Hand-over note after the customer visit

The customer runs car parks for offices and flats and wants a wall-mounted AC charger for electric cars, with its lead permanently attached. Drivers start a session with their own 13.56 MHz card and must be able to read the charger's state from the driver's seat. They plan 20,000 units a year.

- Supply: three-phase, 400 V, 50 Hz, 32 A, 22 kW, to IEC 61851-1. It must trip at 6 mA DC or 30 mA AC leakage.
- Car side: Type 2 vehicle connector to IEC 62196-2, good for 10,000 matings. Plugging in takes at most 80 N.
- Lead: at least 4.5 m free. The connector parks on the unit and comes off with one hand at 10 to 45 N.
- Abuse: people lean on the parked connector, so allow 200 N downward anywhere on it. Cars will drive over a dropped one.
- Room between door frames and pipes: 270 mm wide, 520 mm high and 180 mm off the wall, not counting connector and lead.
- One fitter works alone: 10 kg at most, lead included.
- The installer's supply cable is 14 to 17 mm across and the energy meter's data cable 4 to 6 mm. Both come from below.
- Outdoors, -25 to 40 °C, hosed down with the car park: IP65. The parked connector needs IP54.
- No screws visible from the front. An electrician must be able to change the lead with the unit still on the wall.
- Works cost: 300 euros at most.

We are set up like others in this trade: our own assembly and test hall, and outside suppliers for castings, extrusions, sheet metal, plastics, rubber, turned parts, plating, circuit boards, cable sets and printing.

---

**What the brief loads**

1. **Leaning on the connector sets the strength.** I size for 250 N, not 200. The tail of the parked connector stands about 0.30 m off the wall, so the moment is 250 × 0.30 = 75 N·m. The unit's own weight, about 75 N at 0.12 m, adds 9 N·m.

2. **Heat stays modest in the shade.** I allow 19 W of loss in the box. Through about 0.3 m² of wall at 3 W/m²K that is 19 / 0.9 = 21 K, so about 61 °C inside on a 40 °C day. The sun on the cover isn't in that sum and can bring in as much again. The inside temperature in full sun is still to be worked out. IP65 rules out cooling slots, so if it is too high, the board needs parts that lose less heat or stand more.

**Where the connector parks**

3. **The holster sits in front of the cable space, with the power board above.** The board is 170 mm wide and the holster's dish 115 mm. Side by side they need 285 mm before any walls, and the limit is 270. A separate wall holster needs its own fixing and costs more. Here the cup reaches back into the space below the board, where the cable clamps and leakage sensor need little depth. The body comes to about 240 × 460 mm and stands 159 mm off the wall.

4. **A blind cup takes the standard nose.** It is 35 mm deep with 0.3 mm play a side, and the nose's flat keys it. A 2.5 mm flare leads the nose in and a channel falling 3° drains the cup. Four screws from inside hold it to the lid. The worst lean gives 250 × 0.17 = 42.5 N·m there. Over the 58 mm between screw rows that is about 370 N on each upper screw, or 5.6 MPa on 6 mm of full thread.

5. **Two leaf springs hold the connector.** A latch with a button adds a mechanism and a second action. The standard nose already has side windows for the car's lock, so a hump on each spring drops 2 mm into one. I estimate a release pull of 26 N. The springs' two screws would show in the empty cup, so a glued disc covers them. Their heads stand 2.2 mm above the cup's floor and the disc 3.8 mm, where the parked nose leaves 8 mm free. The drain runs on under the disc's rim.

**Keeping water out without front screws**

6. **Sealed box inside, loose cover outside.** If the styled cover were also the lid, its screws would show or its clips would have to squeeze a seal. So a rear shell and lid close on a silicone ring, 4 mm high and pressed 0.8 mm. Eight M4 screws sit outside the ring. The cover snaps over six barbs and takes one screw from below.

7. **Polycarbonate, not cast aluminium.** A metal box needs earth bonding, paint and a plastic window for the card reader. The 300 euro limit decides it: PC V0 shell, lid and cover are injection moulded at 3 mm, with 1 to 3° draft on the main walls. Slides form the cross holes. The barbs' sides lean 3°, so that the tool's halves can shut off against each other there.

8. **All cables enter from below.** Two M25 glands take 13 to 18 mm cable and an M12 gland takes 3 to 6.5 mm. They stand in a step in the shell's foot, hidden by the cover. A membrane vent between them lets the box breathe as it warms and cools.

**One fitter, one wall**

9. **A steel plate goes up first and the box hangs on it.** Screwing through the box would pierce the sealed room and leave the fitter holding it while drilling. The plate is 2 mm galvanised steel, 100 mm wide. Two bosses on the shell drop into notches, a bar behind them stops the box tipping off, and an M4 screw from below locks it. The 84 N·m over 305 mm, from lower feet to hanger, pulls 275 N on the plate's top. Load and weight, at most 350 N, also hang 10.5 mm in front of the plate. At the upper wall holes that makes (275 × 29 + 350 × 10.5) / 58 mm³ = 200 MPa, near yield for soft lots of the common DX51D. So plate and hanger bar are S250GD, which guarantees 250 MPa: 1.25 times the stress, under a load already a quarter above the brief's. It still goes into the load test. Each upper wall screw sees 84 / 0.276 / 2 = 150 N.

**Current path and leakage**

10. **6 mm² cores feed a four-layer board with heavy copper for the poles.** Phases and neutral pass through a bought leakage sensor; earth and pilot pass beside it. Four relays open on a trip. The welded-contact check covers the phase relays, not the neutral's: a welded neutral would stay joined to the car, and a break in the supply's neutral could make it live. This need is missed. The board must check that relay too and refuse to charge if it is welded, which adds a few parts; the sensing circuit and its distances to the mains tracks have to be worked out.

11. **One toothed clamp serves three places.** Two in the box hold the supply cable and lead, one in the connector holds the lead's other end. It is glass-filled nylon, and one mould saves tool cost. In the box it can close from 15.5 to 10.5 mm, so thin jackets are gripped too.

**The connector**

12. **Two glued handle shells.** A one-piece handle cannot release its core round a 45° knee. The shells lap 1.4 mm and are screwed to nose and end cap. The cap's three screw heads stand 0.9 mm out of it and would show on the parked connector, so a glued ring, hollowed 1.2 mm over each head, covers them. About 0.19 l of polyurethane fills them, sealing the crimps and backing the walls under a wheel.

13. **Nose in glass-filled nylon, contacts in silvered phosphor bronze.** Four fingers pinch each pin by 0.1 mm on the radius. The smallest power section is the crimp barrel: π/4 × (6² − 3.6²) = 18 mm², three times the core. But phosphor bronze conducts only about a seventh as well as copper, so that is worth under 3 mm² of copper. The contacts' heating at 32 A is still to be calculated; if they run too hot, they need a better-conducting copper alloy. Earth stands 2 mm forward and makes first; the pilots stand 10 mm behind the phases and make last. A retainer traps the collars, and O-rings seal the contacts.

**State and card**

14. **Fifteen lit bars ring the holster.** One translucent moulding carries all of them and closes the lid's light windows. The card reader's loop sits just above, behind plastic only.

**Making it at 20,000 a year**

- Injection moulding: housing, light parts, holster, clamps, handle, nose, retainer, saddle, end cap, screw covers. All need draft and even walls.
- Compression moulding: lid seal, nose gasket, boot. The two seals' grooves leave room to bulge.
- Steel-rule die: the flat holster gasket.
- Press tools: wall plate, hanger bar, springs. Bend radius is one thickness in the plate and four in spring strip.
- Turning, slitting and plating: contacts.
- Circuit boards and cable sets: made outside to our drawings.
- Bought: glands, vent, leakage sensor, screws, inserts, O-rings, washers, coding resistor, cable strap.

**Order of assembly**

1. Set the shell's inserts; fit hanger bar, glands and vent, then board and sensor.
2. Glue the handle shells. Thread the tail parts, handle and gasket on the lead, and the retainer on its cores.
3. Crimp the contacts, trap them in the nose, solder in the coding resistor and screw nose to handle. Clamp the jacket outside the tail, pour the potting, push the saddle home, close boot and cap and glue on the cap's ring.
4. Feed the lead through its gland, and its phases and neutral through the sensor; connect and clamp it.
5. Build the lid with its insert, diffuser, mask, gasket, holster, springs, disc and front board.
6. Lay the seal, plug in the front harness, screw down the lid and test.
7. On site: plate, box, lock screw. The lid comes off once more for the supply cable. Then fit the cover, with the trim ring already snapped in, park the connector and strap the coiled lead.

**Check against the brief**

| Target | Verdict |
|---|---|
| 22 kW, IEC 61851-1, leakage trip | Missed: a welded neutral relay goes unseen. The rest is to be tested |
| Type 2 nose | Drawn to IEC 62196-2; gauge to be tried |
| 10,000 matings, 80 N | To be tested; estimate 60 N |
| Lead 4.5 m | Met: 5 m |
| Release 10 to 45 N | To be tested; estimate 26 N |
| 200 N on connector | Sized for 250 N; to be tested |
| Wheel | To be tested |
| 270 × 520 × 180 mm | Met: about 240 × 460 × 159 |
| 10 kg | To be weighed; the lead's copper is 30 mm² × 5 m × 8.9 g/cm³ = 1.3 kg |
| Cables 14 to 17 and 4 to 6 mm | Met: 13 to 18 and 3 to 6.5 |
| -25 to 40 °C, IP65, IP54 | To be tested |
| Card and light | To be tested |
| No front screws | Met: a ring hides the three end cap screws, and a disc the two spring screws in the holster |
| Lead changed on the wall | Met: cover and lid come off forward |
| 300 euros | Not costed |

Trade-offs I accept:

- Midway between lid screws the seal may keep only about 13% squeeze, against 20% at the screws.
- The plate's sheared edges have no zinc.
- The clamp in the connector has only about 2 mm of take-up.
- The coiled lead hangs on its own two ends, and the driver must undo a strap to use its full length.
- The screw covers cost two small moulds, and under its glued disc a worn spring means a new holster.

Open point, not yet in the model that follows:

- Neutral check: it holds up the model's release.

design.py (build123d, millimetres) builds the pieces and their assembly, and ends with product, the parts list, where each made piece names the folder of its shop programs. Its other words: bodies: what moves as one, the first standing still; joins: how the copies of a body hold; joints: a tree, each at 0 in the pose drawn; holds_by: the pair that keeps a setting, or hand, or load; flexible: thin and springy; stops: copies that meet at the end of a range; order: each copy with the way it comes from, and how far; show: about six seconds of the product at work; stands: false if it is held, hung or bolted down; mounted: what a wall, door or bench holds; comes_out: pulls right out; bends: pressed aside as the other moves; in_place: wound, tied or threaded where it sits; carries: the load of its use; yearly: how many are made in a year; spec: the ratings, loads, sizes and flows of such a product; tools: tool points with their payload; harnesses: wires and cables with their ends, holds and runs, cut to length; fills: oil, gas, sand, potting or vacuum in a vessel, not drawn. Part 1 of 2:

FILE: design.py
"""Wall-mounted 22 kW AC vehicle charger with a tethered Type 2 connector.

Box pieces: x right, y up from the cover's lowest point, z out from the shell's back.
Ring pieces stand on the holster's axis, connector pieces on the back of the nose, tail pieces on the handle's end.
"""
from functools import cache
from math import copysign, cos, hypot, radians, sin, tan, tau

from build123d import *


WALL, THIN, DRAFT, FINE_DRAFT, SHUT_OFF = 3, 2.5, 1, 0.6, 3
WALL_R, THIN_R = WALL / 2, THIN / 2  # inside corners between walls
GATE_SINK = 0.3  # a flat under a gate keeps its stub off the next piece
PILOT, CLEAR, BOSS = 2.9, 4, 7.5  # for 3.5 tapping screws
SMALL_PILOT, SMALL_CLEAR, SMALL_BOSS = 2.4, 3.2, 6  # for 2.9 tapping screws

# Cover
HEIGHT = 460
FRONT_Z, SKIRT_Z, SKIRT_DRAFT = 144, 72, 2
FOOT, HIP, SHOULDER = (91.5, 21), (123, 160), (95, 447)  # corners of the outline
THIGH, FLANK = (109.5, 84), (105, 340)  # points on its side arcs
CORNER_R, HIP_R, EDGE_R = 10, 350, 6
CROWN_R, LENGTH_R, FLARE = 170, 6500, (80, 180)  # the vault flattens toward the ring between these radii
CLIP_YS, CLIP_INSET, CLIP_W, CLIP_T, EYE_Z, EYE_W, EYE_H = (120, 245, 400), 2.8, 14, 1.8, 56, 8.4, 6
BARB, BARB_W, BARB_LEAD_IN, LUG_GAP = 2, 7, 30, 0.45  # from the clip's inner face; the barb holds on a 45 degree ramp, which takes up the tolerance
BARB_Z = EYE_Z + BARB
RIB_YS, RIB_T, COVER_SCREW_Z = (330, 400), 1.2, 88

# Light ring and holster
RING_Y, SEAT_Z, TRIM_R, MASK_R, OPENING_R = 130, 142, 90, 84.3, 88
BARS, BAR_START, BAR_SLANT, BAR_R, BAR_SPAN, BAR_WIDTHS = 15, 9.5, -25, 71, (59.5, 82.5), (4.4, 7.4)
DISH_R, DISH_FLOOR_R = 57.5, 46
DISH_Z, CUP_Z, CUP_PLAY, CUP_LEAD_IN = 130, 95, 0.3, 2.5
LIP_Z = SEAT_Z + 0.4  # the holster's lip clears the mask, so that its screw bosses alone carry it
DRAIN_W, DRAIN_DEPTH, DRAIN_FALL, EAVE_H, EAVE_Y = 10, 3.5, 3, 1.2, 7
DIFFUSER_RS, GLUE_Z, GLUE_PLAY, KEY_W = (57.5, 83.3), 132, 0.2, 1.6  # the diffuser's rims stand in two grooves full of glue
CUP_DEPTH = DISH_Z - CUP_Z
HOLSTER_SCREWS = [(x, y) for x in (-29, 29) for y in (-29, 29)]
GASKET_RS, GASKET_T, SQUEEZE = (45.5, 51), 2, 0.2
CATCH_T, CATCH_W, CATCH_R, CATCH_RAMP, CATCH_LEAD_IN, CATCH_ROOM = 0.8, 7, 3.2, 50, 40, 3.4
CATCH_FLATS, CATCH_Y, CATCH_SCREW_Y = (12, 14.6, 0.9, 2.2), 31.4, 21  # foot, arm, ramp, lead-in
CHANNEL_R = 0.4  # leaves the channel's floor flat under the catches' feet
DISC_INSETS, DISC_ROOM, DISC_T = (0.7, 1.9), 2.5, 1.3  # the disc over the catches' screws stands inside the parked nose's well
CATCHES = [Rot(0, 0, angle) for angle in (90, -90)]  # one for each side window of the nose

# Rear shell and lid
ROOM_INSET, ROOM_R, FLANGE_INSET, FLANGE_Z, RIM_Z = 22.5, 12, 3.5, 72, 80
GROOVE_W, SEAL_W, SEAL_H, TONGUE_W, TONGUE_H = 4, 3.2, 4, 1.2, 1.8  # seal and gaskets are 30 Shore A
LID_SCREW_YS, LID_SCREW_OUT, INSERT_BOSS = (22, 150, 300, 443), 13, 10
TRAY_Z, DRUM_Z, DRUM_R, WELL_Z, WELL_R, WELL_HOLE_R, WELL_T = 105, 133, 85.5, 118, 52, 35, 4.3
READER_W, READER_TOP, LID_INSET, LUG_Y, LUG_T = 70, 170, 4.5, 3.7, 5
GLAND_X, GLAND_Y, GLAND_Z, METER_Z, GLAND_PLAY, BAY_Z = 53.5, 38, 26, 37, 0.4, 52
M25 = dict(d=25, flats=30, length=33, bore=18.8, seal=21.6, cable=17)
M12 = dict(d=12, flats=15, length=22, bore=7.4, seal=9.8, cable=6)
VENT_X, VENT_H = -22, 6.5  # a membrane vent between the glands lets the sealed room breathe
CLAMP_Y, CLAMP_W, CLAMP_X, CLAMP_EAR = 64, 9, 12.5, 8.5
CLAMP_BORE, CLAMP_GAP, TOOTH_YS, TOOTH_W = 15.5, 5, (-2.2, 2.2), 1.6  # over the teeth, as set on the 17 mm cable; the gap lets it close to 10.5
SENSOR_Y, SENSOR_X, SENSOR_Z, SENSOR_D, SENSOR_BORE, SENSOR_T = 112, 23, 14, 36, 20, 12

# Boards
PCB_T, POWER_EDGE, POWER_Y, POWER_Z = 1.6, [(85, 0), (85, 125), (71, 260)], 160, 12
POWER_HOLES = [(side * x, y) for x, y in ((80, 10), (80, 120), (65.5, 254)) for side in (-1, 1)]
TERMINAL_PITCH, TERMINAL_X, TERMINAL_DEPTH = 12.7, 15.6, 20
POWER_PROPS = [(-34.5, 26), (34.5, 26), (0, 145)]
FRONT_LINK = {"+5V": "red", "GND": "black", "LIGHT": "white", "SDA": "blue", "SCL": "yellow"}
SENSOR_LINK = {"+5V": "red", "GND": "black", "TRIP": "white", "TEST": "yellow"}
FRONT_RS, FRONT_BOARD_Z, READER_Y = (58, 80), 122, 110
FRONT_HOLES = [(BAR_R * cos(radians(a)), BAR_R * sin(radians(a))) for a in (21.5, 165.5, 237.5, 309.5)] + [(-22, 157), (22, 157)]

# Wall plate
SHEET, PLATE_W, TAB_W, TAB_L, TAB_R, WALL_Z, HANGER_Z, WALL_HOLE_D = 2, 100, 50, 30, 5, -14, -4, 6.5
HANGER_X, HANGER_Y, HANGER_SIZE, HANGER_PLAY, JOGGLE_Y, TAB_Y, LOCK_Z, LOCK_HOLE = 30, 405, (80, 20, 4), 0.5, 385, 24, 12, 5
WALL_HOLES = [(x, y) for x in (-35, 35) for y in (76, 376)]
FEET, PAD, PAD_D, SPRUE_HOLE_D = [(x, y) for x in (-43, 43) for y in (100, 315)], (0, HEIGHT / 2), 30, 12

# Type 2 vehicle connector, IEC 62196-2. Looking into its face, flat up, +x is on the left: CP, N and L3 lie there
WELL_D, WELL_FLAT, WELL_DEPTH, TUBE_SETBACK = 51.8, 18.9, 35.5, 8
POWER_PINS = {"PE": (0, 0), "L1": (-16, 0), "L2": (-8, -13.9), "L3": (8, -13.9), "N": (16, 0)}
PILOT_PINS = {"CP": (8, 11.2), "PP": (-8, 11.2)}
NOSE_WALL, NOSE_FLOOR, NOSE_LEAD_IN, TUBE_ROOT_R, LOCK_WINDOW, LOCK_DEPTH = 4, 4, 1, 0.8, 8, 24.2
NOSE_TIP = -NOSE_FLOOR - WELL_DEPTH
POWER = dict(tube=13.8, pin=6, sleeve=8.5, collar=11.5, barrel=6, core=3.6, tip=NOSE_TIP + 12, socket=21.5, relief=21.3, slit=18, ring=(7.5, 1.5))
SIGNAL = dict(tube=9.3, pin=3, sleeve=4.5, collar=7, barrel=3, core=1.2, tip=NOSE_TIP + 22, socket=12.5, relief=10, slit=12, ring=(4, 1))
EARTH_LEAD = 2  # earth makes first and the pilots last
CONTACTS = [((*pin, -EARTH_LEAD * (net == "PE")), size) for pins, size in ((POWER_PINS, POWER), (PILOT_PINS, SIGNAL)) for net, pin in pins.items()]
COLLAR_T, BARREL_L, CORE_L, SLIT_W, LAND_L, PINCH, RING_ROOM = 1, 14, 9, 0.6, 3, 0.1, 0.5
RING_LEAD_IN, RING_LEAD_L, RING_LEAD_R = 18, 1.5, 1  # each bore's mouth is wider than its O-ring and leads it in, ISO 3601-2
SLEEVE_ROOM, CRIMP_ROOM = 0.7, 1  # for the fingers to open, and for the retainer to pass over crimped barrels
BARRIER_H, BARRIER_T, BRACE_RS = 4, 1.2, (22, 24.2)  # a wall round each collar: creepage is 12 between contacts and 8 to the screws
WASHER_D, WASHER_T, WASHER_Z = 7, 0.5, -2.8  # seals the nose's screws, and sinks them clear of the car's inlet
NOSE_SCREWS, POST_Z = [(x, y) for x in (-19, 19) for y in (-11, 11)], 21
HEAD_Z, NOSE_GROOVE, NOSE_SEAL_W = 1.6, (1, 3.3), 1.4  # the nose bears on the handle's rim outside its gasket's groove

# Handle rows: place along the axis, half width, height above, depth below, half width of the flat spine
KNEE_Z, GRIP_ANGLE, GRIP_L, CAP_R = 68, 45, 89, 25  # side profile
HEAD_ROWS = [(HEAD_Z, 35.5, 28.5, 35.5, 15), (17, 34, 28, 34, 14), (34, 29, 26.8, 29, 12), (50, 23, 25, 23.5, 10)]
KNEE_ROW = (20, 22, 23, 8.5)
GRIP_ROWS = [(22, 20.3, 21, 22, 8), (45, 21, 21.5, 22.3, 7), (65, 22.3, 22.5, 22.8, 4.5), (78, 23.7, 23.8, 23.8, 2.5), (GRIP_L, CAP_R, CAP_R, CAP_R, 1)]
SEAM = [(-30, -11.5), (29, -14.5), (42, 4), (73, -4), (173, -104)]  # z, y of the joint between the shells
SEAM_R, SEAM_W = 8, 0.4
LAP, LAP_RISE, CAP_BOSS_L, CAP_PILOT_L, NOSE_PILOT_Z = 1.4, 2.5, 13, 10.5, 37
CAP_T, CAP_SCREW_R, CAP_SCREW_ANGLES, GUSSET_ANGLES = 4.5, 21, (90, 225, 315), (0, 40, 140, 180)
CAP_SCREWS = [(CAP_SCREW_R * cos(radians(a)), CAP_SCREW_R * sin(radians(a))) for a in CAP_SCREW_ANGLES]
CAP_RING_R, CAP_RING_ROOM, CAP_RING_T = 17, 1.2, 2.5  # hides the cap's screws
NECK_D, NECK_Z, BOOT_D, BOOT_END_D, BOOT_Z, BOOT_RIBS, BOOT_PITCH = 27.5, 10, 24, 22, 21, 3, 2.7
BOOT_FLANGE_R, BOOT_FLANGE_T, BOOT_LIP_D, SADDLE_Z = 23.5, 1.5, 16, -7.5
SADDLE_PEGS, PEG_D = [(x, y - copysign(5.5, y)) for x, y in CAP_SCREWS], 4
CABLE_D, LEAD_L = 17, 5000
COILS, COIL_PITCH, STRAP_DROP, STRAP_Z, STRAP_W, STRAP_T = 4, 17.5, 200, 200, 25, 1.5  # the lead hangs coiled under the box, and its strap hangs on it

BOX = Pos(0, 0, STRAP_DROP + CABLE_D / 2 + STRAP_T) * Rot(90, 0, 0)
STRAP = BOX * Pos(GLAND_X - COILS * COIL_PITCH / 2, -STRAP_DROP, STRAP_Z)
RING = BOX * Pos(0, RING_Y)
PLUG = RING * Pos(0, 0, CUP_Z - NOSE_TIP)
KNEE = Pos(0, 0, KNEE_Z) * Rot(GRIP_ANGLE, 0, 0)
HANDLE_END = KNEE * Pos(0, 0, GRIP_L)
TAIL = PLUG * HANDLE_END
DOWN, UP, BACK = Rot(90, 0, 0), Rot(-90, 0, 0), Rot(180, 0, 0)
GLAND_WALL = Pos(0, GLAND_Y, GLAND_Z) * Rot(90 + DRAFT, 0, 0)
ON_BASE = (Align.CENTER, Align.CENTER, Align.MIN)
CUT = Mode.SUBTRACT


# Features

def prism(sketch, z0, z1, taper=0, mode=Mode.ADD, end_r=0):
    """Extrudes a sketch from z0 to z1, narrowing by the draft; end_r rounds its far end."""
    with BuildPart() as block:
        extrude(sketch.moved(Pos(0, 0, z0)).faces(), z1 - z0, dir=(0, 0, 1))
        if taper:
            draft(block.faces().filter_by(Axis.Z, reverse=True), Plane((0, 0, z0), z_dir=(0, 0, z1 - z0)), taper)
        if end_r:
            fillet(level(block, z1).edges(), end_r)
    add(block.part, mode=mode)


def level(piece, z):
    """The largest flat face at a height."""
    return piece.faces().filter_by(Plane.XY).filter_by_position(Axis.Z, z - 0.01, z + 0.01).sort_by(SortBy.AREA)[-1]


def roots(face):
    """The edges of what stands on a face."""
    return [edge for wire in face.inner_wires() for edge in wire.edges()]


def posts(places, d, root, tip, draft=DRAFT, mode=Mode.ADD):
    """Drafted round bosses, d across at the tip."""
    with Locations(*places), Locations(Pos(0, 0, root) * Rot(180 * (tip < root), 0, 0)):
        Cone(d / 2 + abs(tip - root) * tan(radians(draft)), d / 2, abs(tip - root), align=ON_BASE, mode=mode)


def holes(places, d, z0, z1):
    with Locations(*places), Locations((0, 0, (z0 + z1) / 2)):
        Cylinder(d / 2, abs(z1 - z0), mode=CUT)


def turned(*points, mode=Mode.ADD):
    """Revolves a profile of (r, z) points."""
    with BuildSketch(Plane.XZ) as profile:
        Polygon(*points, align=None)
    return revolve(profile.sketch.faces(), Axis.Z, mode=mode)


def annulus(inner, outer):
    with BuildSketch() as ring:
        Circle(outer)
        if inner:
            Circle(inner, mode=CUT)
    return ring.sketch


def oblong(w, h, r=0, at=(0, 0)):
    with BuildSketch() as shape, Locations(at):
        RectangleRounded(w, h, r) if r else Rectangle(w, h)
    return shape.sketch


# Outlines

@cache
def outline(inset=0, corner=None):
    """The cover seen from the front."""
    left = lambda p: (-p[0], p[1])
    with BuildSketch() as shape:
        with BuildLine():
            ThreePointArc(FOOT, THIGH, HIP)
            ThreePointArc(HIP, FLANK, SHOULDER)
            mirror(about=Plane.YZ)
            ThreePointArc(SHOULDER, (0, HEIGHT), left(SHOULDER))
            ThreePointArc(left(FOOT), (0, 0), FOOT)
        make_face()
        if inset:
            offset(amount=-inset, kind=Kind.INTERSECTION)
        low, hips, high = shape.vertices().group_by(Axis.Y, tol_digits=2)
        fillet(low + high, corner or CORNER_R - inset)
        fillet(shape.vertices().filter_by_position(Axis.Y, THIGH[1], FLANK[1]), HIP_R - inset)
    return shape.sketch


@cache
def room(grow=0):
    """The sealed room at the shell's rim."""
    with BuildSketch() as shape:
        add(outline(ROOM_INSET - grow, ROOM_R + grow))
    return shape.sketch


def seal_track(width):
    return room(WALL + (GROOVE_W + width) / 2) - room(WALL + (GROOVE_W - width) / 2)


def light_bars(grow=0):
    inner, outer = (w / 2 + grow for w in BAR_WIDTHS)
    with BuildSketch() as bars:
        with PolarLocations(BAR_R, BARS, BAR_START):
            Polygon((-17, -inner), (17, -outer), (17, outer), (-17, inner), align=None, rotation=BAR_SLANT)
        add(annulus(BAR_SPAN[0] - grow, BAR_SPAN[1] + grow), mode=Mode.INTERSECT)
    return bars.sketch


def diffuser_key(grow):
    """A rib inside the diffuser's outer rim, which turns the bars to their lamps."""
    return Rot(0, 0, BAR_START + 180 / BARS) * oblong(4 + 2 * grow, KEY_W + 2 * grow, at=(DIFFUSER_RS[1] - 3, 0))


def keyhole(inset):
    """The lid's drum, with the card reader's bay above it."""
    with BuildSketch() as shape:
        Circle(DRUM_R - inset)
        RectangleRounded(READER_W - 2 * inset, READER_TOP - inset, 12 - inset, align=(Align.CENTER, Align.MIN))
        fillet(shape.vertices().filter_by_position(Axis.Y, DRUM_R / 2, DRUM_R), 8 + inset)
    return shape.sketch


def type2(grow):
    """The Type 2 well's outline, flat up."""
    with BuildSketch() as shape:
        Circle(WELL_D / 2 + grow)
        split(bisect_by=Plane.XZ.offset(-WELL_FLAT - grow))
    return shape.sketch


def on_flange(heights, out):
    return [(v.X, y) for y in heights for v in room(out).wire().intersect(Axis((0, y, 0), (1, 0, 0)))]


LID_SCREWS = on_flange(LID_SCREW_YS, LID_SCREW_OUT)
CLIPS = [Plane(p, x_dir=edge.tangent_at(p).cross(Vector(0, 0, edge.tangent_at(p).Y * p.X)), z_dir=(0, 0, 1)).location  # on the skirt's edge, x outward
         for edge in [outline(CLIP_INSET).wire()] for y in CLIP_YS for p in map(Vector, edge.intersect(Axis((0, y, 0), (1, 0, 0))))]
CLAMP_SCREWS = [(-CLAMP_X, 0), (CLAMP_X, 0)]
HANGER_SCREWS = [(-HANGER_X, HANGER_Y), (HANGER_X, HANGER_Y)]
SENSOR_SCREWS = [(GLAND_X + x, SENSOR_Y) for x in (-SENSOR_X, SENSOR_X)]
BOX_CLAMPS = [Pos(x, CLAMP_Y, GLAND_Z) for x in (GLAND_X, -GLAND_X)]
GLANDS = [GLAND_WALL * Pos(x, 0) for x in (GLAND_X, -GLAND_X)]
METER_GLAND = GLAND_WALL * Pos(0, METER_Z - GLAND_Z)
VENT = METER_GLAND * Pos(VENT_X, 0)
ENTRIES = [*((place, M25) for place in GLANDS), (METER_GLAND, M12), (VENT, M12)]
WALL_LOCK = Pos(0, TAB_Y, LOCK_Z) * DOWN
COVER_LOCK = Pos(0, 1, COVER_SCREW_Z) * DOWN
LID_LOCK = Pos(0, LUG_Y, COVER_SCREW_Z) * DOWN
PLUG_CLAMP = Pos(0, 0, SADDLE_Z) * UP


# Housing

def vault(x, y):
    """Height of the cover's front."""
    t = min(max((hypot(x, y - RING_Y) - FLARE[0]) / (FLARE[1] - FLARE[0]), 0), 1)
    return FRONT_Z - (x**2 / CROWN_R + (y - RING_Y) ** 2 / LENGTH_R) / 2 * t * t * (3 - 2 * t)


@cache
def cover_body(inset):
    front = Face.make_surface_from_array_of_points([[(x, y, vault(x, y)) for x in range(-130, 131, 20)] for y in range(-10, 471, 20)], tol=0.1, min_deg=3)
    with BuildPart() as body:
        prism(outline(inset), SKIRT_Z, FRONT_Z + 5, SKIRT_DRAFT)
        add(Solid.extrude(front.moved(Pos(0, 0, -inset)), (0, 0, 100)), mode=CUT)
        fillet(body.faces().sort_by(Axis.Z)[-1].edges(), EDGE_R - inset)
    return body.part


def make_cover():
    with BuildPart() as ribs:
        for y in RIB_YS:
            prism(oblong(2 * HIP[0], RIB_T, at=(0, y)), TRAY_Z, FRONT_Z, -FINE_DRAFT)
        add(cover_body(WALL / 2), mode=Mode.INTERSECT)
    with BuildPart() as cover:
        add(cover_body(0))
        add(cover_body(WALL), mode=CUT)
        add(ribs.part)
        for clip in CLIPS:  # each arm ends in an eye for one of the shell's barbs
            prism(clip * oblong(CLIP_T, CLIP_W, at=(CLIP_T / 2, 0)), SKIRT_Z, EYE_Z - 4, FINE_DRAFT)
            prism(oblong(4 * CLIP_T, EYE_W, at=clip.position), EYE_Z, EYE_Z + EYE_H, mode=CUT)
        prism(Pos(0, RING_Y) * annulus(0, TRIM_R + 2), SEAT_Z - THIN, SEAT_Z)  # seat of the trim ring
        holes([(0, RING_Y)], 2 * OPENING_R, TRAY_Z, SEAT_Z)
        holes([(0, RING_Y)], 2 * TRIM_R + 0.4, SEAT_Z, FRONT_Z + 5)
        with Locations(COVER_LOCK):
            CounterSinkHole(1.7, 3.4, 2 * WALL, 90)
    return cover.part


def gland_bay(grow):
    """The step in the shell's foot in which the glands stand."""
    lean, top = tan(radians(DRAFT)), BAY_Z + grow
    face = lambda z: (GLAND_Y + grow - (z - GLAND_Z) * lean, z)
    with BuildPart() as bay:
        with BuildSketch(Plane.YZ) as step:
            Polygon(face(-BAY_Z), face(top), (-GLAND_Y, top + 2 * GLAND_Y * lean), (-GLAND_Y, -BAY_Z), align=None)
            fillet(step.vertices().sort_by_distance(face(top))[0], WALL_R + grow)
        extrude(amount=HEIGHT, both=True)
    return bay.part


@cache
def shell_body(inset):
    with BuildPart() as body:
        prism(room(WALL - inset), RIM_Z, inset, DRAFT)
        fillet(body.edges().group_by(Axis.Z)[0], 5 - inset)
        posts([PAD], PAD_D - 2 * inset, inset, WALL_Z + SHEET + inset, 3)  # bears on the wall plate
        fillet(roots(level(body, inset)), WALL_R + inset)
        fillet(body.edges().group_by(Axis.Z)[0], WALL_R + WALL - inset)
        add(gland_bay(inset), mode=CUT)
        if inset:
            fillet(body.edges(Select.NEW), WALL_R)
    return body.part


def cradle(depth):
    """The seat under a cable clamp, a web under each tooth; the cable runs along y."""
    top = -CLAMP_GAP / 2
    with BuildPart() as seat:
        posts(CLAMP_SCREWS, BOSS, -depth, top, FINE_DRAFT)
        for y in TOOTH_YS:
            prism(oblong(2 * CLAMP_X, TOOTH_W, at=(0, y)), top, -depth, -FINE_DRAFT)
        for place in CLAMP_SCREWS:  # ribs against the cable's pull
            prism(oblong(1.8, 16, at=place), -6, -depth, -FINE_DRAFT)
        holes([DOWN], CLAMP_BORE, -CLAMP_W, CLAMP_W)
        posts(CLAMP_SCREWS, PILOT - 0.3, top, -depth, FINE_DRAFT, CUT)
    return seat.part


def barb():
    """A lug under the flange's edge. Its barb slopes both ways, so that a firm pull frees the cover."""
    rise = BARB + LUG_GAP
    with BuildPart() as lug:
        with BuildSketch(Plane.XZ):
            Polygon((-2, BARB_Z - BARB - 2), (BARB, BARB_Z), (-LUG_GAP, BARB_Z + rise / tan(radians(BARB_LEAD_IN))), (-LUG_GAP - 0.15, FLANGE_Z), (-2, FLANGE_Z), align=None)
        extrude(amount=BARB_W / 2, both=True)
        draft(lug.faces().filter_by(Axis.Y), Plane.XY.offset(BARB_Z), -SHUT_OFF)
        prism(oblong(THIN, CLIP_W, at=(-2 * LUG_GAP - THIN / 2, 0)), FLANGE_Z, EYE_Z - 2, FINE_DRAFT)
    return lug.part


def make_rear_shell():
    board = [(x, POWER_Y + y) for x, y in POWER_HOLES]
    with BuildPart() as shell:
        add(shell_body(0))
        prism(outline(FLANGE_INSET), FLANGE_Z, FLANGE_Z + WALL, DRAFT)
        prism(room(WALL + GROOVE_W + 2), FLANGE_Z + WALL, RIM_Z, DRAFT)
        fillet(roots(level(shell, FLANGE_Z)), WALL_R)
        posts(LID_SCREWS, INSERT_BOSS, FLANGE_Z + WALL, RIM_Z)
        posts(LID_SCREWS, INSERT_BOSS, FLANGE_Z, RIM_Z - 12)
        prism(seal_track(GROOVE_W), RIM_Z, FLANGE_Z + WALL, DRAFT, CUT)
        add(shell_body(WALL), mode=CUT)
        holes(LID_SCREWS, 5, RIM_Z - 10, RIM_Z)
        add([clip * barb() for clip in CLIPS])
        for places, top in ((board, POWER_Z), (SENSOR_SCREWS, SENSOR_Z)):
            posts(places, BOSS, WALL - 1, top)
            holes(places, PILOT, WALL, top)
        posts([(x, POWER_Y + y) for x, y in POWER_PROPS], WALL, WALL, POWER_Z)
        with Locations(*BOX_CLAMPS):
            add(cradle(GLAND_Z - WALL))
        posts(FEET, INSERT_BOSS, 0, WALL_Z + SHEET)
        posts(FEET, 6, WALL_Z + SHEET, 0, mode=CUT)
        posts(HANGER_SCREWS, BOSS + 1, 0, HANGER_Z)
        posts(HANGER_SCREWS, BOSS, WALL, HANGER_Z + 14)
        posts(HANGER_SCREWS, PILOT - 0.2, HANGER_Z, HANGER_Z + 12, FINE_DRAFT, CUT)
        posts([WALL_LOCK], INSERT_BOSS, TAB_Y - GLAND_Y - 1, 0)
        holes([WALL_LOCK], 5, -9, 0)
        posts([WALL_LOCK], 4.6, 0, TAB_Y - GLAND_Y, FINE_DRAFT, CUT)
        for place, size in ENTRIES:
            holes([Pos(place.position) * DOWN], size["d"] + GLAND_PLAY, -WALL - 1, 1)
    return shell.part


def make_lid_seal():
    with BuildPart() as seal:
        prism(seal_track(SEAL_W), 0, SEAL_H)
    return seal.part


@cache
def lid_body(inset):
    with BuildPart() as body:
        prism(room(WALL - inset), RIM_Z, TRAY_Z - inset, 3)
        fillet(body.edges().group_by(Axis.Z)[-1], 4.5 - inset)
        prism(Pos(0, RING_Y) * keyhole(inset - 0.5), TRAY_Z - inset, DRUM_Z - inset, DRAFT)
        posts([(0, RING_Y)], 2 * (WELL_R + inset), DRUM_Z, WELL_Z - inset, mode=CUT)
        fillet(roots(level(body, TRAY_Z - inset)), WALL_R + inset)
    return body.part


def make_lid():
    on_ring = lambda places: [(x, RING_Y + y) for x, y in places]
    with BuildPart() as lid:
        add(lid_body(0))
        prism(outline(LID_INSET), RIM_Z, RIM_Z + WALL, DRAFT)
        add(lid_body(WALL), mode=CUT)
        fillet(level(lid, DRUM_Z - WALL).edges() + roots(level(lid, RIM_Z + WALL)), WALL_R)
        fillet(level(lid, WELL_Z).edges(), WELL_R - GASKET_RS[1])
        prism(seal_track(TONGUE_W), RIM_Z, RIM_Z - TONGUE_H)
        holes(LID_SCREWS, 4.5, RIM_Z, RIM_Z + WALL)
        posts([(0, RING_Y)], 2 * (WELL_R + 1), WELL_Z - WALL, WELL_Z - WELL_T, 45)  # the floor that carries the holster
        posts([(0, RING_Y)], 2 * WELL_HOLE_R, WELL_Z - WELL_T, WELL_Z, mode=CUT)
        prism(oblong(2 * WELL_HOLE_R + 8, 18, 3, (0, RING_Y)) + oblong(18, 2 * WELL_HOLE_R, 3, (0, RING_Y - 3)), WELL_Z - WELL_T, WELL_Z, DRAFT, CUT)  # for its channels and drain
        holes(on_ring(HOLSTER_SCREWS), CLEAR, WELL_Z - WELL_T, WELL_Z)
        posts(on_ring(FRONT_HOLES), BOSS, DRUM_Z - WALL, FRONT_BOARD_Z)
        holes(on_ring(FRONT_HOLES), PILOT, FRONT_BOARD_Z, DRUM_Z - 2)
        with BuildSketch(Plane((0, RING_Y, DRUM_Z))), PolarLocations(BAR_R, BARS, BAR_START):  # a window over each lamp
            SlotOverall(18, 8, rotation=BAR_SLANT)
        extrude(amount=-WALL, mode=CUT)
        for groove in (*(annulus(r - GLUE_PLAY, r + 2 + GLUE_PLAY) for r in (DIFFUSER_RS[0], DIFFUSER_RS[1] - 2)), diffuser_key(GLUE_PLAY)):
            prism(Pos(0, RING_Y) * groove, GLUE_Z, DRUM_Z, mode=CUT)
        prism(oblong(10, LUG_T, at=(0, LUG_Y + LUG_T / 2)), RIM_Z, COVER_SCREW_Z + 5, FINE_DRAFT)  # lug for the cover's screw
        holes([LID_LOCK], 4, -6, 0)
    return lid.part


def make_trim_ring():
    skirt, under = OPENING_R - 0.15, SEAT_Z - THIN
    with BuildPart() as ring:
        turned((MASK_R, SEAT_Z), (skirt - 1.5, SEAT_Z), (skirt - 1.3, under - 2.5), (skirt - 0.2, under - 2.5), (OPENING_R + 0.45, under - 0.5), (OPENING_R + 0.45, under), (skirt, under),
               (skirt, SEAT_Z), (TRIM_R, SEAT_Z), (TRIM_R - 0.1, FRONT_Z + 1), (MASK_R + 3, FRONT_Z + 1), (MASK_R, SEAT_Z + 1.2))
        fillet(ring.edges().group_by(Axis.Z)[-1], 1.2)
    return ring.part


def make_light_mask():
    with BuildPart() as mask:
        turned((DISH_R - 1, SEAT_Z), (DISH_R - 1, SEAT_Z - 2), (DRUM_R - 1.9, SEAT_Z - 2), (DRUM_R - 1.7, DRUM_Z), (DRUM_R + 0.2, DRUM_Z), (DRUM_R, SEAT_Z))
        prism(light_bars(0.1), SEAT_Z - 2, SEAT_Z, mode=CUT)
    return mask.part


def make_diffuser():
    (inner, outer), top = DIFFUSER_RS, SEAT_Z - 2
    with BuildPart() as diffuser:
        turned((inner, GLUE_Z), (inner + 2, GLUE_Z), (inner + 2.2, top - 2), (outer - 2.2, top - 2), (outer - 2, GLUE_Z), (outer, GLUE_Z), (outer - 0.2, top), (inner + 0.2, top))
        fillet(level(diffuser, top - 2).edges(), 1)
        prism(oblong(outer, 2 * GATE_SINK, at=(0, -outer)), GLUE_Z, top, -DRAFT, CUT)  # gate flat
        prism(diffuser_key(0), GLUE_Z, top - 2, -DRAFT)
        prism(light_bars(), top, SEAT_Z)
    return diffuser.part


def holster_cup(wall, blended=False):
    """A blind cup for a Type 2 nose, with a channel for the catches and a drain that falls toward the mouth; its outside is blended into the dish's floor."""
    corner = THIN_R + wall
    channel = oblong(2 * (CATCH_Y + CATCH_ROOM + wall), CATCH_W + 1.6 + 2 * wall, corner)
    drain = oblong(DRAIN_W + 2 * wall, 16 + 2 * wall, 3 + wall, (0, 8 - WELL_D / 2 - NOSE_WALL - DRAIN_DEPTH))
    pockets = [(type2(NOSE_WALL + CUP_PLAY + wall), 0, FINE_DRAFT, corner, CUP_LEAD_IN), (channel, 1, FINE_DRAFT, CHANNEL_R + wall, THIN_R), (drain, 2, DRAIN_FALL, corner, THIN_R)]
    with BuildPart() as cup:
        for shape, sunk, taper, end_r, root_r in pockets:
            with BuildPart() as pocket:
                prism(shape, DISH_Z, CUP_Z - sunk - wall, taper, end_r=end_r)
                if blended:
                    prism(annulus(0, DISH_FLOOR_R - 1), DISH_Z - THIN, DISH_Z)
                    fillet(roots(level(pocket, DISH_Z - THIN)), root_r)
    return cup.part


def make_holster():
    floor, skirt, seal = DISH_Z - THIN, sum(GASKET_RS) / 2, WELL_Z + GASKET_T * (1 - SQUEEZE)
    with BuildPart() as holster:
        turned((0, floor), (skirt - 1.2, floor), (skirt - 1, seal), (skirt + 1, seal), (skirt + 1.2, DISH_Z + 0.5), (DISH_R - 1.5, SEAT_Z - 2), (DISH_R - 1.4, LIP_Z),
               (DISH_R, LIP_Z), (DISH_R - 0.1, FRONT_Z), (DISH_R - 3.5, FRONT_Z), (DISH_R - 4.2, SEAT_Z - 1.5), (DISH_FLOOR_R, DISH_Z), (0, DISH_Z))
        fillet(holster.edges().group_by(Axis.Z)[-1], 1.2)
        fillet(level(holster, floor).edges() + level(holster, DISH_Z).edges(), THIN_R)
        add(holster_cup(THIN, blended=True))
        prism((head_face(0) - head_face(1.2)) & oblong(2 * DISH_R, DISH_R, at=(0, EAVE_Y + DISH_R / 2)), DISH_Z, DISH_Z + EAVE_H)  # leads rain round the mouth
        add(holster_cup(0), mode=CUT)
        prism(type2(NOSE_WALL + CUP_PLAY + CUP_LEAD_IN), DISH_Z, DISH_Z - 2 * CUP_LEAD_IN, 30, CUT)  # flared mouth
        screws = [catch * Pos(0, CATCH_SCREW_Y) for catch in CATCHES]
        posts(screws, SMALL_BOSS, CUP_Z - THIN, CUP_Z - 12.5)
        posts(screws, SMALL_PILOT - 0.2, CUP_Z, CUP_Z - 10.5, FINE_DRAFT, CUT)
        posts(HOLSTER_SCREWS, BOSS, floor, WELL_Z)
        posts(HOLSTER_SCREWS, PILOT - 0.2, WELL_Z, floor + 0.5, FINE_DRAFT, CUT)
    return holster.part


def strip(start, heading, flats, bends, radius, thickness, width):
    """A bent strip, along its middle line in the y-z plane: flats, with a bend between each two."""
    with BuildPart() as bent:
        with BuildSketch(Plane.YZ):
            with BuildLine():
                run = PolarLine(start, flats[0], heading)
                for flat, angle in zip(flats[1:], bends):
                    arc = JernArc(run @ 1, run % 1, radius + thickness / 2, angle)
                    run = Line(arc @ 1, arc @ 1 + (arc % 1) * flat)
            trace(line_width=thickness)
        extrude(amount=width / 2, both=True)
    return bent.part


CATCH_BENDS = (90, CATCH_RAMP, -CATCH_RAMP - CATCH_LEAD_IN)
CATCH_START = CATCH_Y - CATCH_R - CATCH_T / 2 - CATCH_FLATS[0]


def make_catch_spring():
    with BuildPart() as catch:
        add(strip((CATCH_START, CATCH_T / 2), 0, CATCH_FLATS, CATCH_BENDS, CATCH_R, CATCH_T, CATCH_W))
        holes([(0, CATCH_SCREW_Y)], SMALL_CLEAR, 0, CATCH_T)
    return catch.part


def make_catch_cover():
    """A hollow disc over the catches' screws; the holster's drain passes under its rim."""
    outer, inner = DISC_INSETS
    with BuildPart() as disc:
        prism(type2(-outer), CUP_Z, CUP_Z + DISC_ROOM + DISC_T, DRAFT)
        prism(type2(-inner), CUP_Z, CUP_Z + DISC_ROOM, FINE_DRAFT, CUT)
    return disc.part


def make_cable_clamp():
    with BuildPart() as clamp:
        with Locations(DOWN):
            Cylinder(CABLE_D / 2 + 3.5, 2 * CLAMP_W)
        prism(oblong(4 * CLAMP_X, 2 * CLAMP_W), 0, CLAMP_EAR)
        holes([DOWN], CABLE_D, -CLAMP_W, CLAMP_W)
        with BuildSketch(*[Plane.XZ.offset(y) for y in TOOTH_YS]):
            add(annulus(CLAMP_BORE / 2, CABLE_D / 2 + 1))
        extrude(amount=TOOTH_W / 2, both=True)
        prism(oblong(2 * CLAMP_X + CLAMP_W, CLAMP_W, 4), CLAMP_GAP / 2, CABLE_D, DRAFT, Mode.INTERSECT)
        posts(CLAMP_SCREWS, 7, CABLE_D, CLAMP_EAR, mode=CUT)
        holes(CLAMP_SCREWS, CLEAR, 0, CLAMP_EAR)
    return clamp.part


# Connector

def section(place, half, above, below, spine, inset, rise=0):
    half, above, below = half - inset, above - inset, below - inset
    quarter = lambda *points: Edge.make_bezier(*points, weights=[1, cos(radians(45)), 1])
    return place * Wire([Edge.make_line((spine, above), (-spine, above)), quarter((-spine, above), (-half, above), (-half, rise)), quarter((-half, rise), (-half, -below), (0, -below)),
                         quarter((0, -below), (half, -below), (half, rise)), quarter((half, rise), (half, above), (spine, above))])


def faired(rows):
    """Twice as many rows, on a smooth curve from the first to the last."""
    mean = lambda a, b: [(p + q) / 2 for p, q in zip(a, b)]
    between = [mean(a, b) for a, b in zip(rows, rows[1:])]
    eased = [mean(row, mean(a, b)) for row, a, b in zip(rows[1:], between, between[1:])] + [rows[-1]]
    return [rows[0], *(row for pair in zip(between, eased) for row in pair)]


@cache
def handle_body(inset, rise=0):
    """rise lifts the widest line above the seam, which gives the lap between the shells its draft."""
    slope = radians(GRIP_ANGLE)
    rows = [*((0, z, 0, *row) for z, *row in HEAD_ROWS), (0, KNEE_Z, GRIP_ANGLE / 2, *KNEE_ROW),
            *((-s * sin(slope), KNEE_Z + s * cos(slope), GRIP_ANGLE, *row) for s, *row in GRIP_ROWS)]
    return Solid.make_loft([section(Pos(0, y, z) * Rot(tilt, 0, 0), *row, inset, rise) for y, z, tilt, *row in faired(rows)])


def under_seam(grow):
    (z0, _), (_, y1) = SEAM[0], SEAM[-1]
    with BuildPart() as zone:
        with BuildSketch(Plane.ZY) as side:
            Polygon((z0, y1), *SEAM[::-1], align=None)
            fillet(side.vertices(), SEAM_R)
            if grow:
                offset(amount=grow)
        extrude(amount=4 * CAP_R, both=True)
    return zone.part


def handle_bosses(side):
    """Bosses for the nose's and the end cap's screws, in the upper (1) or lower (-1) shell."""
    front, rear = ([p for p in screws if p[1] * side > 0] for screws in (NOSE_SCREWS, CAP_SCREWS))
    with BuildPart() as bosses:
        for x, y in front:
            prism(oblong(SMALL_PILOT + WALL, SMALL_PILOT + WALL, 2, (x, y)), POST_Z, KNEE_Z, -FINE_DRAFT)
            prism(oblong(THIN, 14, at=(x, y + 7 * side)), KNEE_Z, POST_Z + 1, FINE_DRAFT)
        for x, y in rear:
            with BuildSketch(Plane(HANDLE_END)), Locations((x, y + 3 * side)):
                SlotCenterToCenter(6, SMALL_PILOT + WALL, rotation=90)
                Rectangle(1.6, 15.4)  # rib under the saddle's peg
            extrude(amount=-CAP_BOSS_L)
        add(handle_body(WALL - 0.7), mode=Mode.INTERSECT)
    add(bosses.part)
    posts(front, SMALL_PILOT - 0.35, POST_Z, NOSE_PILOT_Z, FINE_DRAFT, CUT)


def cap_pilots():
    places = [HANDLE_END * Pos(p) for p in CAP_SCREWS]
    holes(places, SMALL_PILOT, -CAP_PILOT_L, 0)
    posts(places, 0, -CAP_PILOT_L, -CAP_PILOT_L - SMALL_PILOT / 2 / tan(radians(59)), 59, CUT)


def make_upper_handle(drilled=True):
    with BuildPart() as shell:
        add(handle_body(0))
        add([handle_body(WALL), under_seam(-LAP)], mode=CUT)
        add(under_seam(SEAM_W) - handle_body(WALL / 2 + 0.05, LAP_RISE), mode=CUT)  # leaves the tongue that is glued
        handle_bosses(1)
        if drilled:
            cap_pilots()
    return shell.part


def make_lower_handle(drilled=True):
    with BuildPart() as shell:
        add(handle_body(0) & under_seam(0))
        add(handle_body(WALL), mode=CUT)
        add(handle_body(WALL / 2 - 0.05, LAP_RISE) - under_seam(-LAP), mode=CUT)
        split(bisect_by=Plane.XZ.offset(GATE_SINK - under_seam(0).bounding_box().max.Y))  # gate flat, in the seam's crest
        handle_bosses(-1)
        if drilled:
            cap_pilots()
    return shell.part


def head_face(inset):
    return Sketch([Face(section(Pos(), *HEAD_ROWS[0][1:], inset))])


LOCK_WINDOWS = [Rot(0, 0, angle) * Pos(0, r, NOSE_TIP + LOCK_DEPTH) * UP for angle, r in ((0, WELL_FLAT), (90, WELL_D / 2), (-90, WELL_D / 2))]


def lock_window(length=NOSE_WALL + 1):
    with BuildPart() as window:
        prism(oblong(LOCK_WINDOW, LOCK_WINDOW), -1, length, -DRAFT)
    return window.part


def make_nose():
    tube_end = NOSE_TIP + TUBE_SETBACK
    with BuildPart() as nose:
        prism(type2(NOSE_WALL), -WALL, NOSE_TIP, FINE_DRAFT)
        chamfer(nose.edges().group_by(Axis.Z)[0], NOSE_LEAD_IN)
        prism(head_face(0), 0, -WALL)
        fillet(roots(level(nose, -WALL)), WALL_R)
        prism(head_face(0) - head_face(NOSE_GROOVE[0]), 0, HEAD_Z)
        prism(head_face(NOSE_GROOVE[1]) - head_face(WALL + 2), 0, WALL)
        prism(type2(0.18), NOSE_TIP, -NOSE_FLOOR, 0.55, CUT, WALL_R)
        posts(NOSE_SCREWS, SMALL_BOSS, 0, BARRIER_H)
        for (x, y, z), size in CONTACTS:
            posts([(x, y)], size["tube"] - 0.3, -NOSE_FLOOR, tube_end, 0.55)
            posts([(x, y)], size["collar"] + 0.2 + 2 * BARRIER_T, 0, BARRIER_H)
        fillet(roots(level(nose, -NOSE_FLOOR)), TUBE_ROOT_R)
        for (x, y, z), size in CONTACTS:
            posts([(x, y)], size["sleeve"] + SLEEVE_ROOM, 0, z + size["tip"] - 0.3, 0.55, CUT)
            posts([(x, y)], size["pin"] + 0.6, tube_end, z + size["tip"], 0.55, CUT)
            posts([(x, y)], size["collar"] + 0.2, BARRIER_H, z - COLLAR_T, FINE_DRAFT, CUT)
            posts([(x, y)], size["ring"][0] + 2 * size["ring"][1] + 0.1, z - COLLAR_T - RING_LEAD_L, z - COLLAR_T, -RING_LEAD_IN, CUT)
            fillet(nose.edges(Select.NEW), RING_LEAD_R)
        posts(NOSE_SCREWS, SMALL_CLEAR, WASHER_Z, BARRIER_H, FINE_DRAFT, CUT)
        holes(NOSE_SCREWS, WASHER_D + 0.3, -NOSE_FLOOR - WALL_R, WASHER_Z)
        with Locations(*LOCK_WINDOWS):
            add(lock_window(), mode=CUT)
    return nose.part


def make_contact_retainer():
    back = BARRIER_H + THIN
    with BuildPart() as retainer:
        prism(type2(1), BARRIER_H, back)
        for (x, y, z), size in CONTACTS:  # a spigot reaches down to each collar
            posts([(x, y)], size["collar"] - 0.2, BARRIER_H, z, FINE_DRAFT)
            posts([(x, y)], size["barrel"] + CRIMP_ROOM, z, back, FINE_DRAFT, CUT)
        posts(NOSE_SCREWS, SMALL_BOSS, back, POST_Z)
        for arc in (annulus(*BRACE_RS) & oblong(WELL_D, 2 * NOSE_SCREWS[-1][1] - 1)).faces():  # braces each pair of posts
            prism(arc, back, POST_Z - 2, FINE_DRAFT)
        posts(NOSE_SCREWS, SMALL_CLEAR, BARRIER_H, POST_Z, FINE_DRAFT, CUT)
    return retainer.part


def contact(pin, sleeve, collar, barrel, core, tip, socket, relief, slit, ring, **_):
    """Four fingers pinch the pin with a short land; behind it the bore clears the pin. Then O-ring groove, a neck that backs the ring, collar and crimp barrel."""
    land, clear, point, neck = pin / 2 - PINCH, pin / 2 + PINCH, tan(radians(20)), -COLLAR_T - RING_LEAD_L
    groove, backing = neck - ring[1] - RING_ROOM, (sleeve + SLEEVE_ROOM) / 2
    bore = [(0, socket + land * point), (land, socket), (land, relief), (clear, relief), (clear, LAND_L + 1), (land, LAND_L), (land, 0.5), (land + 0.5, 0)]
    with BuildPart() as sleeve_contact:
        turned(*[(r, tip + depth) for r, depth in bore], (sleeve / 2, tip), (sleeve / 2, groove), (ring[0] / 2, groove), (ring[0] / 2, neck), (backing, neck), (backing, -COLLAR_T),
               (collar / 2, -COLLAR_T), (collar / 2, 0), (barrel / 2, 0), (barrel / 2, BARREL_L), (core / 2, BARREL_L), (core / 2, BARREL_L - CORE_L), (0, BARREL_L - CORE_L - core / 2 * point))
        with Locations((0, 0, tip)), PolarLocations(0, 2, angular_range=180):
            Box(collar, SLIT_W, slit, align=ON_BASE, mode=CUT)
    return sleeve_contact.part


def make_power_contact():
    return contact(**POWER)


def make_pilot_contact():
    return contact(**SIGNAL)


def make_nose_gasket():
    middle = sum(NOSE_GROOVE) / 2
    with BuildPart() as gasket:
        prism(head_face(middle - NOSE_SEAL_W / 2) - head_face(middle + NOSE_SEAL_W / 2), 0, HEAD_Z / (1 - SQUEEZE))
    return gasket.part


def make_clamp_saddle():
    with BuildPart() as saddle:
        prism(annulus(0, CAP_R - WALL - 0.6), 0, -THIN, DRAFT)  # clears the handle's flare
        posts(SADDLE_PEGS, PEG_D, 0, BOOT_FLANGE_T * (1 - SQUEEZE))  # trapped between the handle's bosses and the cap
        with BuildSketch(mode=Mode.PRIVATE) as seat:
            Circle(CLAMP_BORE / 2 + THIN)
            add(oblong(2 * CLAMP_X + BOSS, 19, 1))
            split(bisect_by=Plane.XZ.offset(CLAMP_GAP / 2))
            Circle(CLAMP_BORE / 2, mode=CUT)
        prism(seat.sketch, -THIN, SADDLE_Z - BOSS / 2, FINE_DRAFT)
        holes([(0, 0)], CABLE_D + 1, -THIN, 0)
        posts([(x, -5.5) for x, _ in CLAMP_SCREWS], 4, 0, -3.5, mode=CUT)
        holes([PLUG_CLAMP * Pos(p) for p in CLAMP_SCREWS], PILOT, -10, 0)
        for x, y in CAP_SCREWS:  # keyed by the handle's bosses
            prism(oblong(SMALL_BOSS, 12, 2, (x, y + copysign(1, y))), 0, -THIN, mode=CUT)
    return saddle.part


def make_boot():
    with BuildPart() as boot:
        turned((CABLE_D / 2, 0), (BOOT_FLANGE_R, 0), (BOOT_FLANGE_R, BOOT_FLANGE_T), (BOOT_D / 2, BOOT_FLANGE_T), (BOOT_D / 2, NECK_Z), (BOOT_END_D / 2, BOOT_Z), (BOOT_LIP_D / 2, BOOT_Z))
        for k in range(1, BOOT_RIBS + 1):
            with Locations((0, 0, NECK_Z + k * BOOT_PITCH)):
                Torus((BOOT_D - (BOOT_D - BOOT_END_D) * k * BOOT_PITCH / (BOOT_Z - NECK_Z)) / 2, 0.5, mode=CUT)
        holes(CAP_SCREWS, 2.9, 0, BOOT_FLANGE_T)
        holes(SADDLE_PEGS, PEG_D, 0, BOOT_FLANGE_T)
    return boot.part


def make_end_cap():
    with BuildPart() as cap:
        posts([(0, 0)], 2 * CAP_R - 0.2, 0, CAP_T)
        fillet(cap.edges().group_by(Axis.Z)[-1], 0.8)
        posts([(0, 0)], NECK_D, CAP_T, NECK_Z)
        with BuildSketch(*[Plane.XZ.rotated((0, 0, a)) for a in GUSSET_ANGLES]):
            Polygon((BOOT_D / 2, CAP_T), (CAP_SCREW_R, CAP_T), (NECK_D / 2 - 0.5, NECK_Z - 0.5), (BOOT_D / 2, NECK_Z - 0.5), align=None)
        extrude(amount=1, both=True)
        posts([(0, 0)], BOOT_D, 0, NECK_Z, FINE_DRAFT, CUT)
        holes([(0, 0)], 2 * BOOT_FLANGE_R + 0.4, 0, BOOT_FLANGE_T * (1 - SQUEEZE))
        holes(CAP_SCREWS, SMALL_CLEAR, 0, CAP_T)
        holes(CAP_SCREWS, 5.8, WALL, CAP_T)
    return cap.part


def make_cap_ring():
    """Covers the cap's screws, with a notch for each gusset."""
    top, reach = CAP_T + CAP_RING_T, CAP_SCREW_R + 0.4
    with BuildPart() as ring:
        turned((CAP_RING_R + 0.05, CAP_T), (CAP_R - 0.1, CAP_T), (CAP_R - 0.15, top), (CAP_RING_R, top))
        fillet(ring.edges().group_by(Axis.Z)[-1], 0.5)
        posts(CAP_SCREWS, 5.8, CAP_T, CAP_T + CAP_RING_ROOM, mode=CUT)
        for angle in GUSSET_ANGLES:
            prism(Rot(0, 0, angle) * oblong(reach, 2.5, at=(reach / 2, 0)), CAP_T, top, FINE_DRAFT, CUT)
    return ring.part


# Flat and bent pieces

def make_holster_gasket():
    with BuildPart() as gasket:
        prism(annulus(*GASKET_RS), 0, GASKET_T)
    return gasket.part


def make_power_board():
    with BuildPart() as board:
        with BuildSketch() as shape:
            Polygon(*POWER_EDGE, *[(-x, y) for x, y in POWER_EDGE[::-1]], align=None)
            fillet(shape.vertices().group_by(Axis.Y)[0] + shape.vertices().group_by(Axis.Y)[-1], 3)
        extrude(amount=PCB_T)
        holes(POWER_HOLES, CLEAR, 0, PCB_T)
    return board.part


def make_front_board():
    with BuildPart() as board:
        prism(keyhole(DRUM_R - FRONT_RS[1]), 0, PCB_T)
        holes([(0, 0)], 2 * FRONT_RS[0], 0, PCB_T)
        holes(FRONT_HOLES, CLEAR, 0, PCB_T)
    return board.part


TAB_END = LOCK_Z + 9
PLATE_FLATS = (TAB_END - WALL_Z - 2 * SHEET, JOGGLE_Y - TAB_Y - 2 * SHEET, HANGER_Z - WALL_Z - 3 * SHEET + HANGER_PLAY, HANGER_Y + 4 - JOGGLE_Y - 2 * SHEET)
PLATE_BENDS, NOTCH_W = (90, 90, -90), BOSS + 1.2 + 2 * HANGER_PLAY


def make_wall_plate():
    with BuildPart() as plate:
        add(strip((TAB_Y - SHEET / 2, TAB_END), -90, PLATE_FLATS, PLATE_BENDS, SHEET, SHEET, PLATE_W))
        for side in (-1, 1):  # the tab passes between the glands
            prism(oblong(PLATE_W, 2 * TAB_L, TAB_R, (side * (PLATE_W + TAB_W) / 2, TAB_Y)), WALL_Z, TAB_END, mode=CUT)
        with BuildSketch(), Locations(*HANGER_SCREWS), Locations((0, NOTCH_W / 2 + HANGER_PLAY)):  # the shell's bosses lie in two notches
            SlotCenterToCenter(NOTCH_W, NOTCH_W, rotation=90)
        extrude(amount=HANGER_Z, mode=CUT)
        holes(WALL_HOLES, WALL_HOLE_D, WALL_Z, WALL_Z + SHEET)
        holes([PAD], SPRUE_HOLE_D, WALL_Z, WALL_Z + SHEET)  # clears the sprue's stub on the shell's pad
        holes([WALL_LOCK], LOCK_HOLE, 0, SHEET)
    return plate.part


def make_hanger_bar():
    with BuildPart() as bar:
        prism(oblong(*HANGER_SIZE), 0, SHEET)
        holes([(x, 0) for x, _ in HANGER_SCREWS], CLEAR, 0, SHEET)
    return bar.part


# Bought parts

def pan_screw(d, length, head, height, point):
    with BuildPart() as screw:
        turned((0, -length), (max(d / 2 - point, 0.1 * d), -length), (d / 2, point - length), (d / 2, 0), (head / 2, 0), (head / 2, height), (0, height))
        fillet(screw.edges().group_by(Axis.Z)[-1], 0.45 * height)
        with Locations((0, 0, height)), PolarLocations(0, 2, angular_range=180):
            Box(0.5 * head, 0.12 * head, height, mode=CUT)
    return screw.part


def tapping_screw(d, length):
    return pan_screw(d, length, 1.9 * d, 0.83 * d, 0.8 * d)


def make_cover_screw():
    with BuildPart() as screw:
        turned((0, -8), (1.5, -8), (1.5, -1.86), (3.36, 0), (0, 0))
        with BuildSketch():
            RegularPolygon(1, 6, major_radius=False)
        extrude(amount=-1.1, mode=CUT)
    return screw.part


def insert(d, length):
    with BuildPart() as bush:
        prism(annulus(d / 2, d / 2 + 0.5), 0, -length)
    return bush.part


def hexagon(flats, z0, z1):
    with BuildSketch() as shape:
        RegularPolygon(flats / 2, 6, major_radius=False, rotation=30)
    prism(shape.sketch, z0, z1)


def gland_body(d, flats, length, bore, seal, **_):
    with BuildPart() as body:
        hexagon(flats, 1, 6)
        prism(annulus(0, d / 2), -9, length - 10)
        holes([(0, 0)], bore, -9, length)
        holes([(0, 0)], seal, length - 12, length)
    return body.part


def gland_seal(length, seal, cable, **_):
    with BuildPart() as sleeve:
        prism(annulus(cable / 2, seal / 2), length - 12, length - 4)
    return sleeve.part


def gland_ring(d, flats, **_):
    with BuildPart() as ring:
        prism(annulus(d / 2 + 0.1, flats / 2), 0, 1 / (1 - SQUEEZE))
    return ring.part


def gland_dome(d, flats, length, seal, cable, **_):
    with BuildPart() as dome:
        prism(annulus(0, 0.48 * flats), 7, length)
        fillet(dome.edges().group_by(Axis.Z)[-1], 0.15 * flats)
        hexagon(flats, 7, length - 10)
        turned((0, 7), (d / 2, 7), (d / 2, length - 8), (seal / 2, length - 7), (seal / 2, length - 5), (cable / 2 + 0.5, length - 5), (cable / 2 + 0.5, length), (0, length), mode=CUT)
    return dome.part


def gland_locknut(d, flats, **_):
    with BuildPart() as nut:
        hexagon(flats, -WALL, -9)
        holes([(0, 0)], d, -9, 0)
    return nut.part


def vent_body(d, flats, bore, **_):
    # The membrane and the slits under the cap are left solid
    with BuildPart() as body:
        hexagon(flats, 1, VENT_H - 2)
        prism(annulus(0, 0.48 * flats), 1, VENT_H, end_r=1)
        prism(annulus(bore / 2, d / 2), -9, 1)
    return body.part


def make_leakage_sensor():
    with BuildPart() as sensor:
        with Locations(DOWN):
            Cylinder(SENSOR_D / 2, SENSOR_T)
        prism(oblong(2 * SENSOR_X + 9, SENSOR_T, 3), SENSOR_Z - GLAND_Z, SENSOR_Z - GLAND_Z + WALL)
        prism(oblong(16, SENSOR_T), 0, SENSOR_D / 2 + 2)
        holes([DOWN], SENSOR_BORE, -SENSOR_T, SENSOR_T)
        holes([(-SENSOR_X, 0), (SENSOR_X, 0)], CLEAR, -SENSOR_D, 0)
    return sensor.part


PP = Vector(PILOT_PINS["PP"])

def make_coding_resistor():
    """Its bent leads lie along the earth and proximity barrels."""
    near, far = POWER["barrel"] / 2 + 0.3, PP.length - SIGNAL["barrel"] / 2 - 0.3
    with BuildPart() as resistor:
        with BuildLine(Plane.XZ):
            FilletPolyline((near, 4), (near, 0), (far, 0), (far, 4), radius=0.6)
        with BuildSketch(Plane((near, 0, 4))):
            Circle(0.3)
        sweep()
        with Locations(((near + far) / 2, 0)):
            Cylinder(1.2, 6.3, rotation=(0, 90, 0))
    return resistor.part


def make_cable_strap():
    with BuildPart() as strap:
        with BuildSketch():
            SlotCenterToCenter(COILS * COIL_PITCH, CABLE_D + 2 * STRAP_T)
            SlotCenterToCenter(COILS * COIL_PITCH, CABLE_D, mode=CUT)
        extrude(amount=STRAP_W / 2, both=True)
    return strap.part


def make_sealing_washer():
    with BuildPart() as washer:
        prism(annulus(SMALL_CLEAR / 2, WASHER_D / 2), 0, WASHER_T)
    return washer.part


def in_groove(bore, cord):
    """An O-ring in its place on a contact."""
    with BuildPart() as ring:
        Torus((bore + cord) / 2, cord / 2)
    return Pos(0, 0, -COLLAR_T - RING_LEAD_L - (cord + RING_ROOM) / 2) * ring.part


def seats(kind):
    return [PLUG * Pos(place) for place, size in CONTACTS if size is kind]


def at(places, z):
    return [Pos(x, y, z) for x, y in places]


if __name__ == "__main__":
    short_screw, long_screw, cap_screw, nose_screw, wall_screw = (tapping_screw(*size) for size in ((3.5, 9.5), (3.5, 13), (2.9, 13), (2.9, 38), (5.5, 50)))
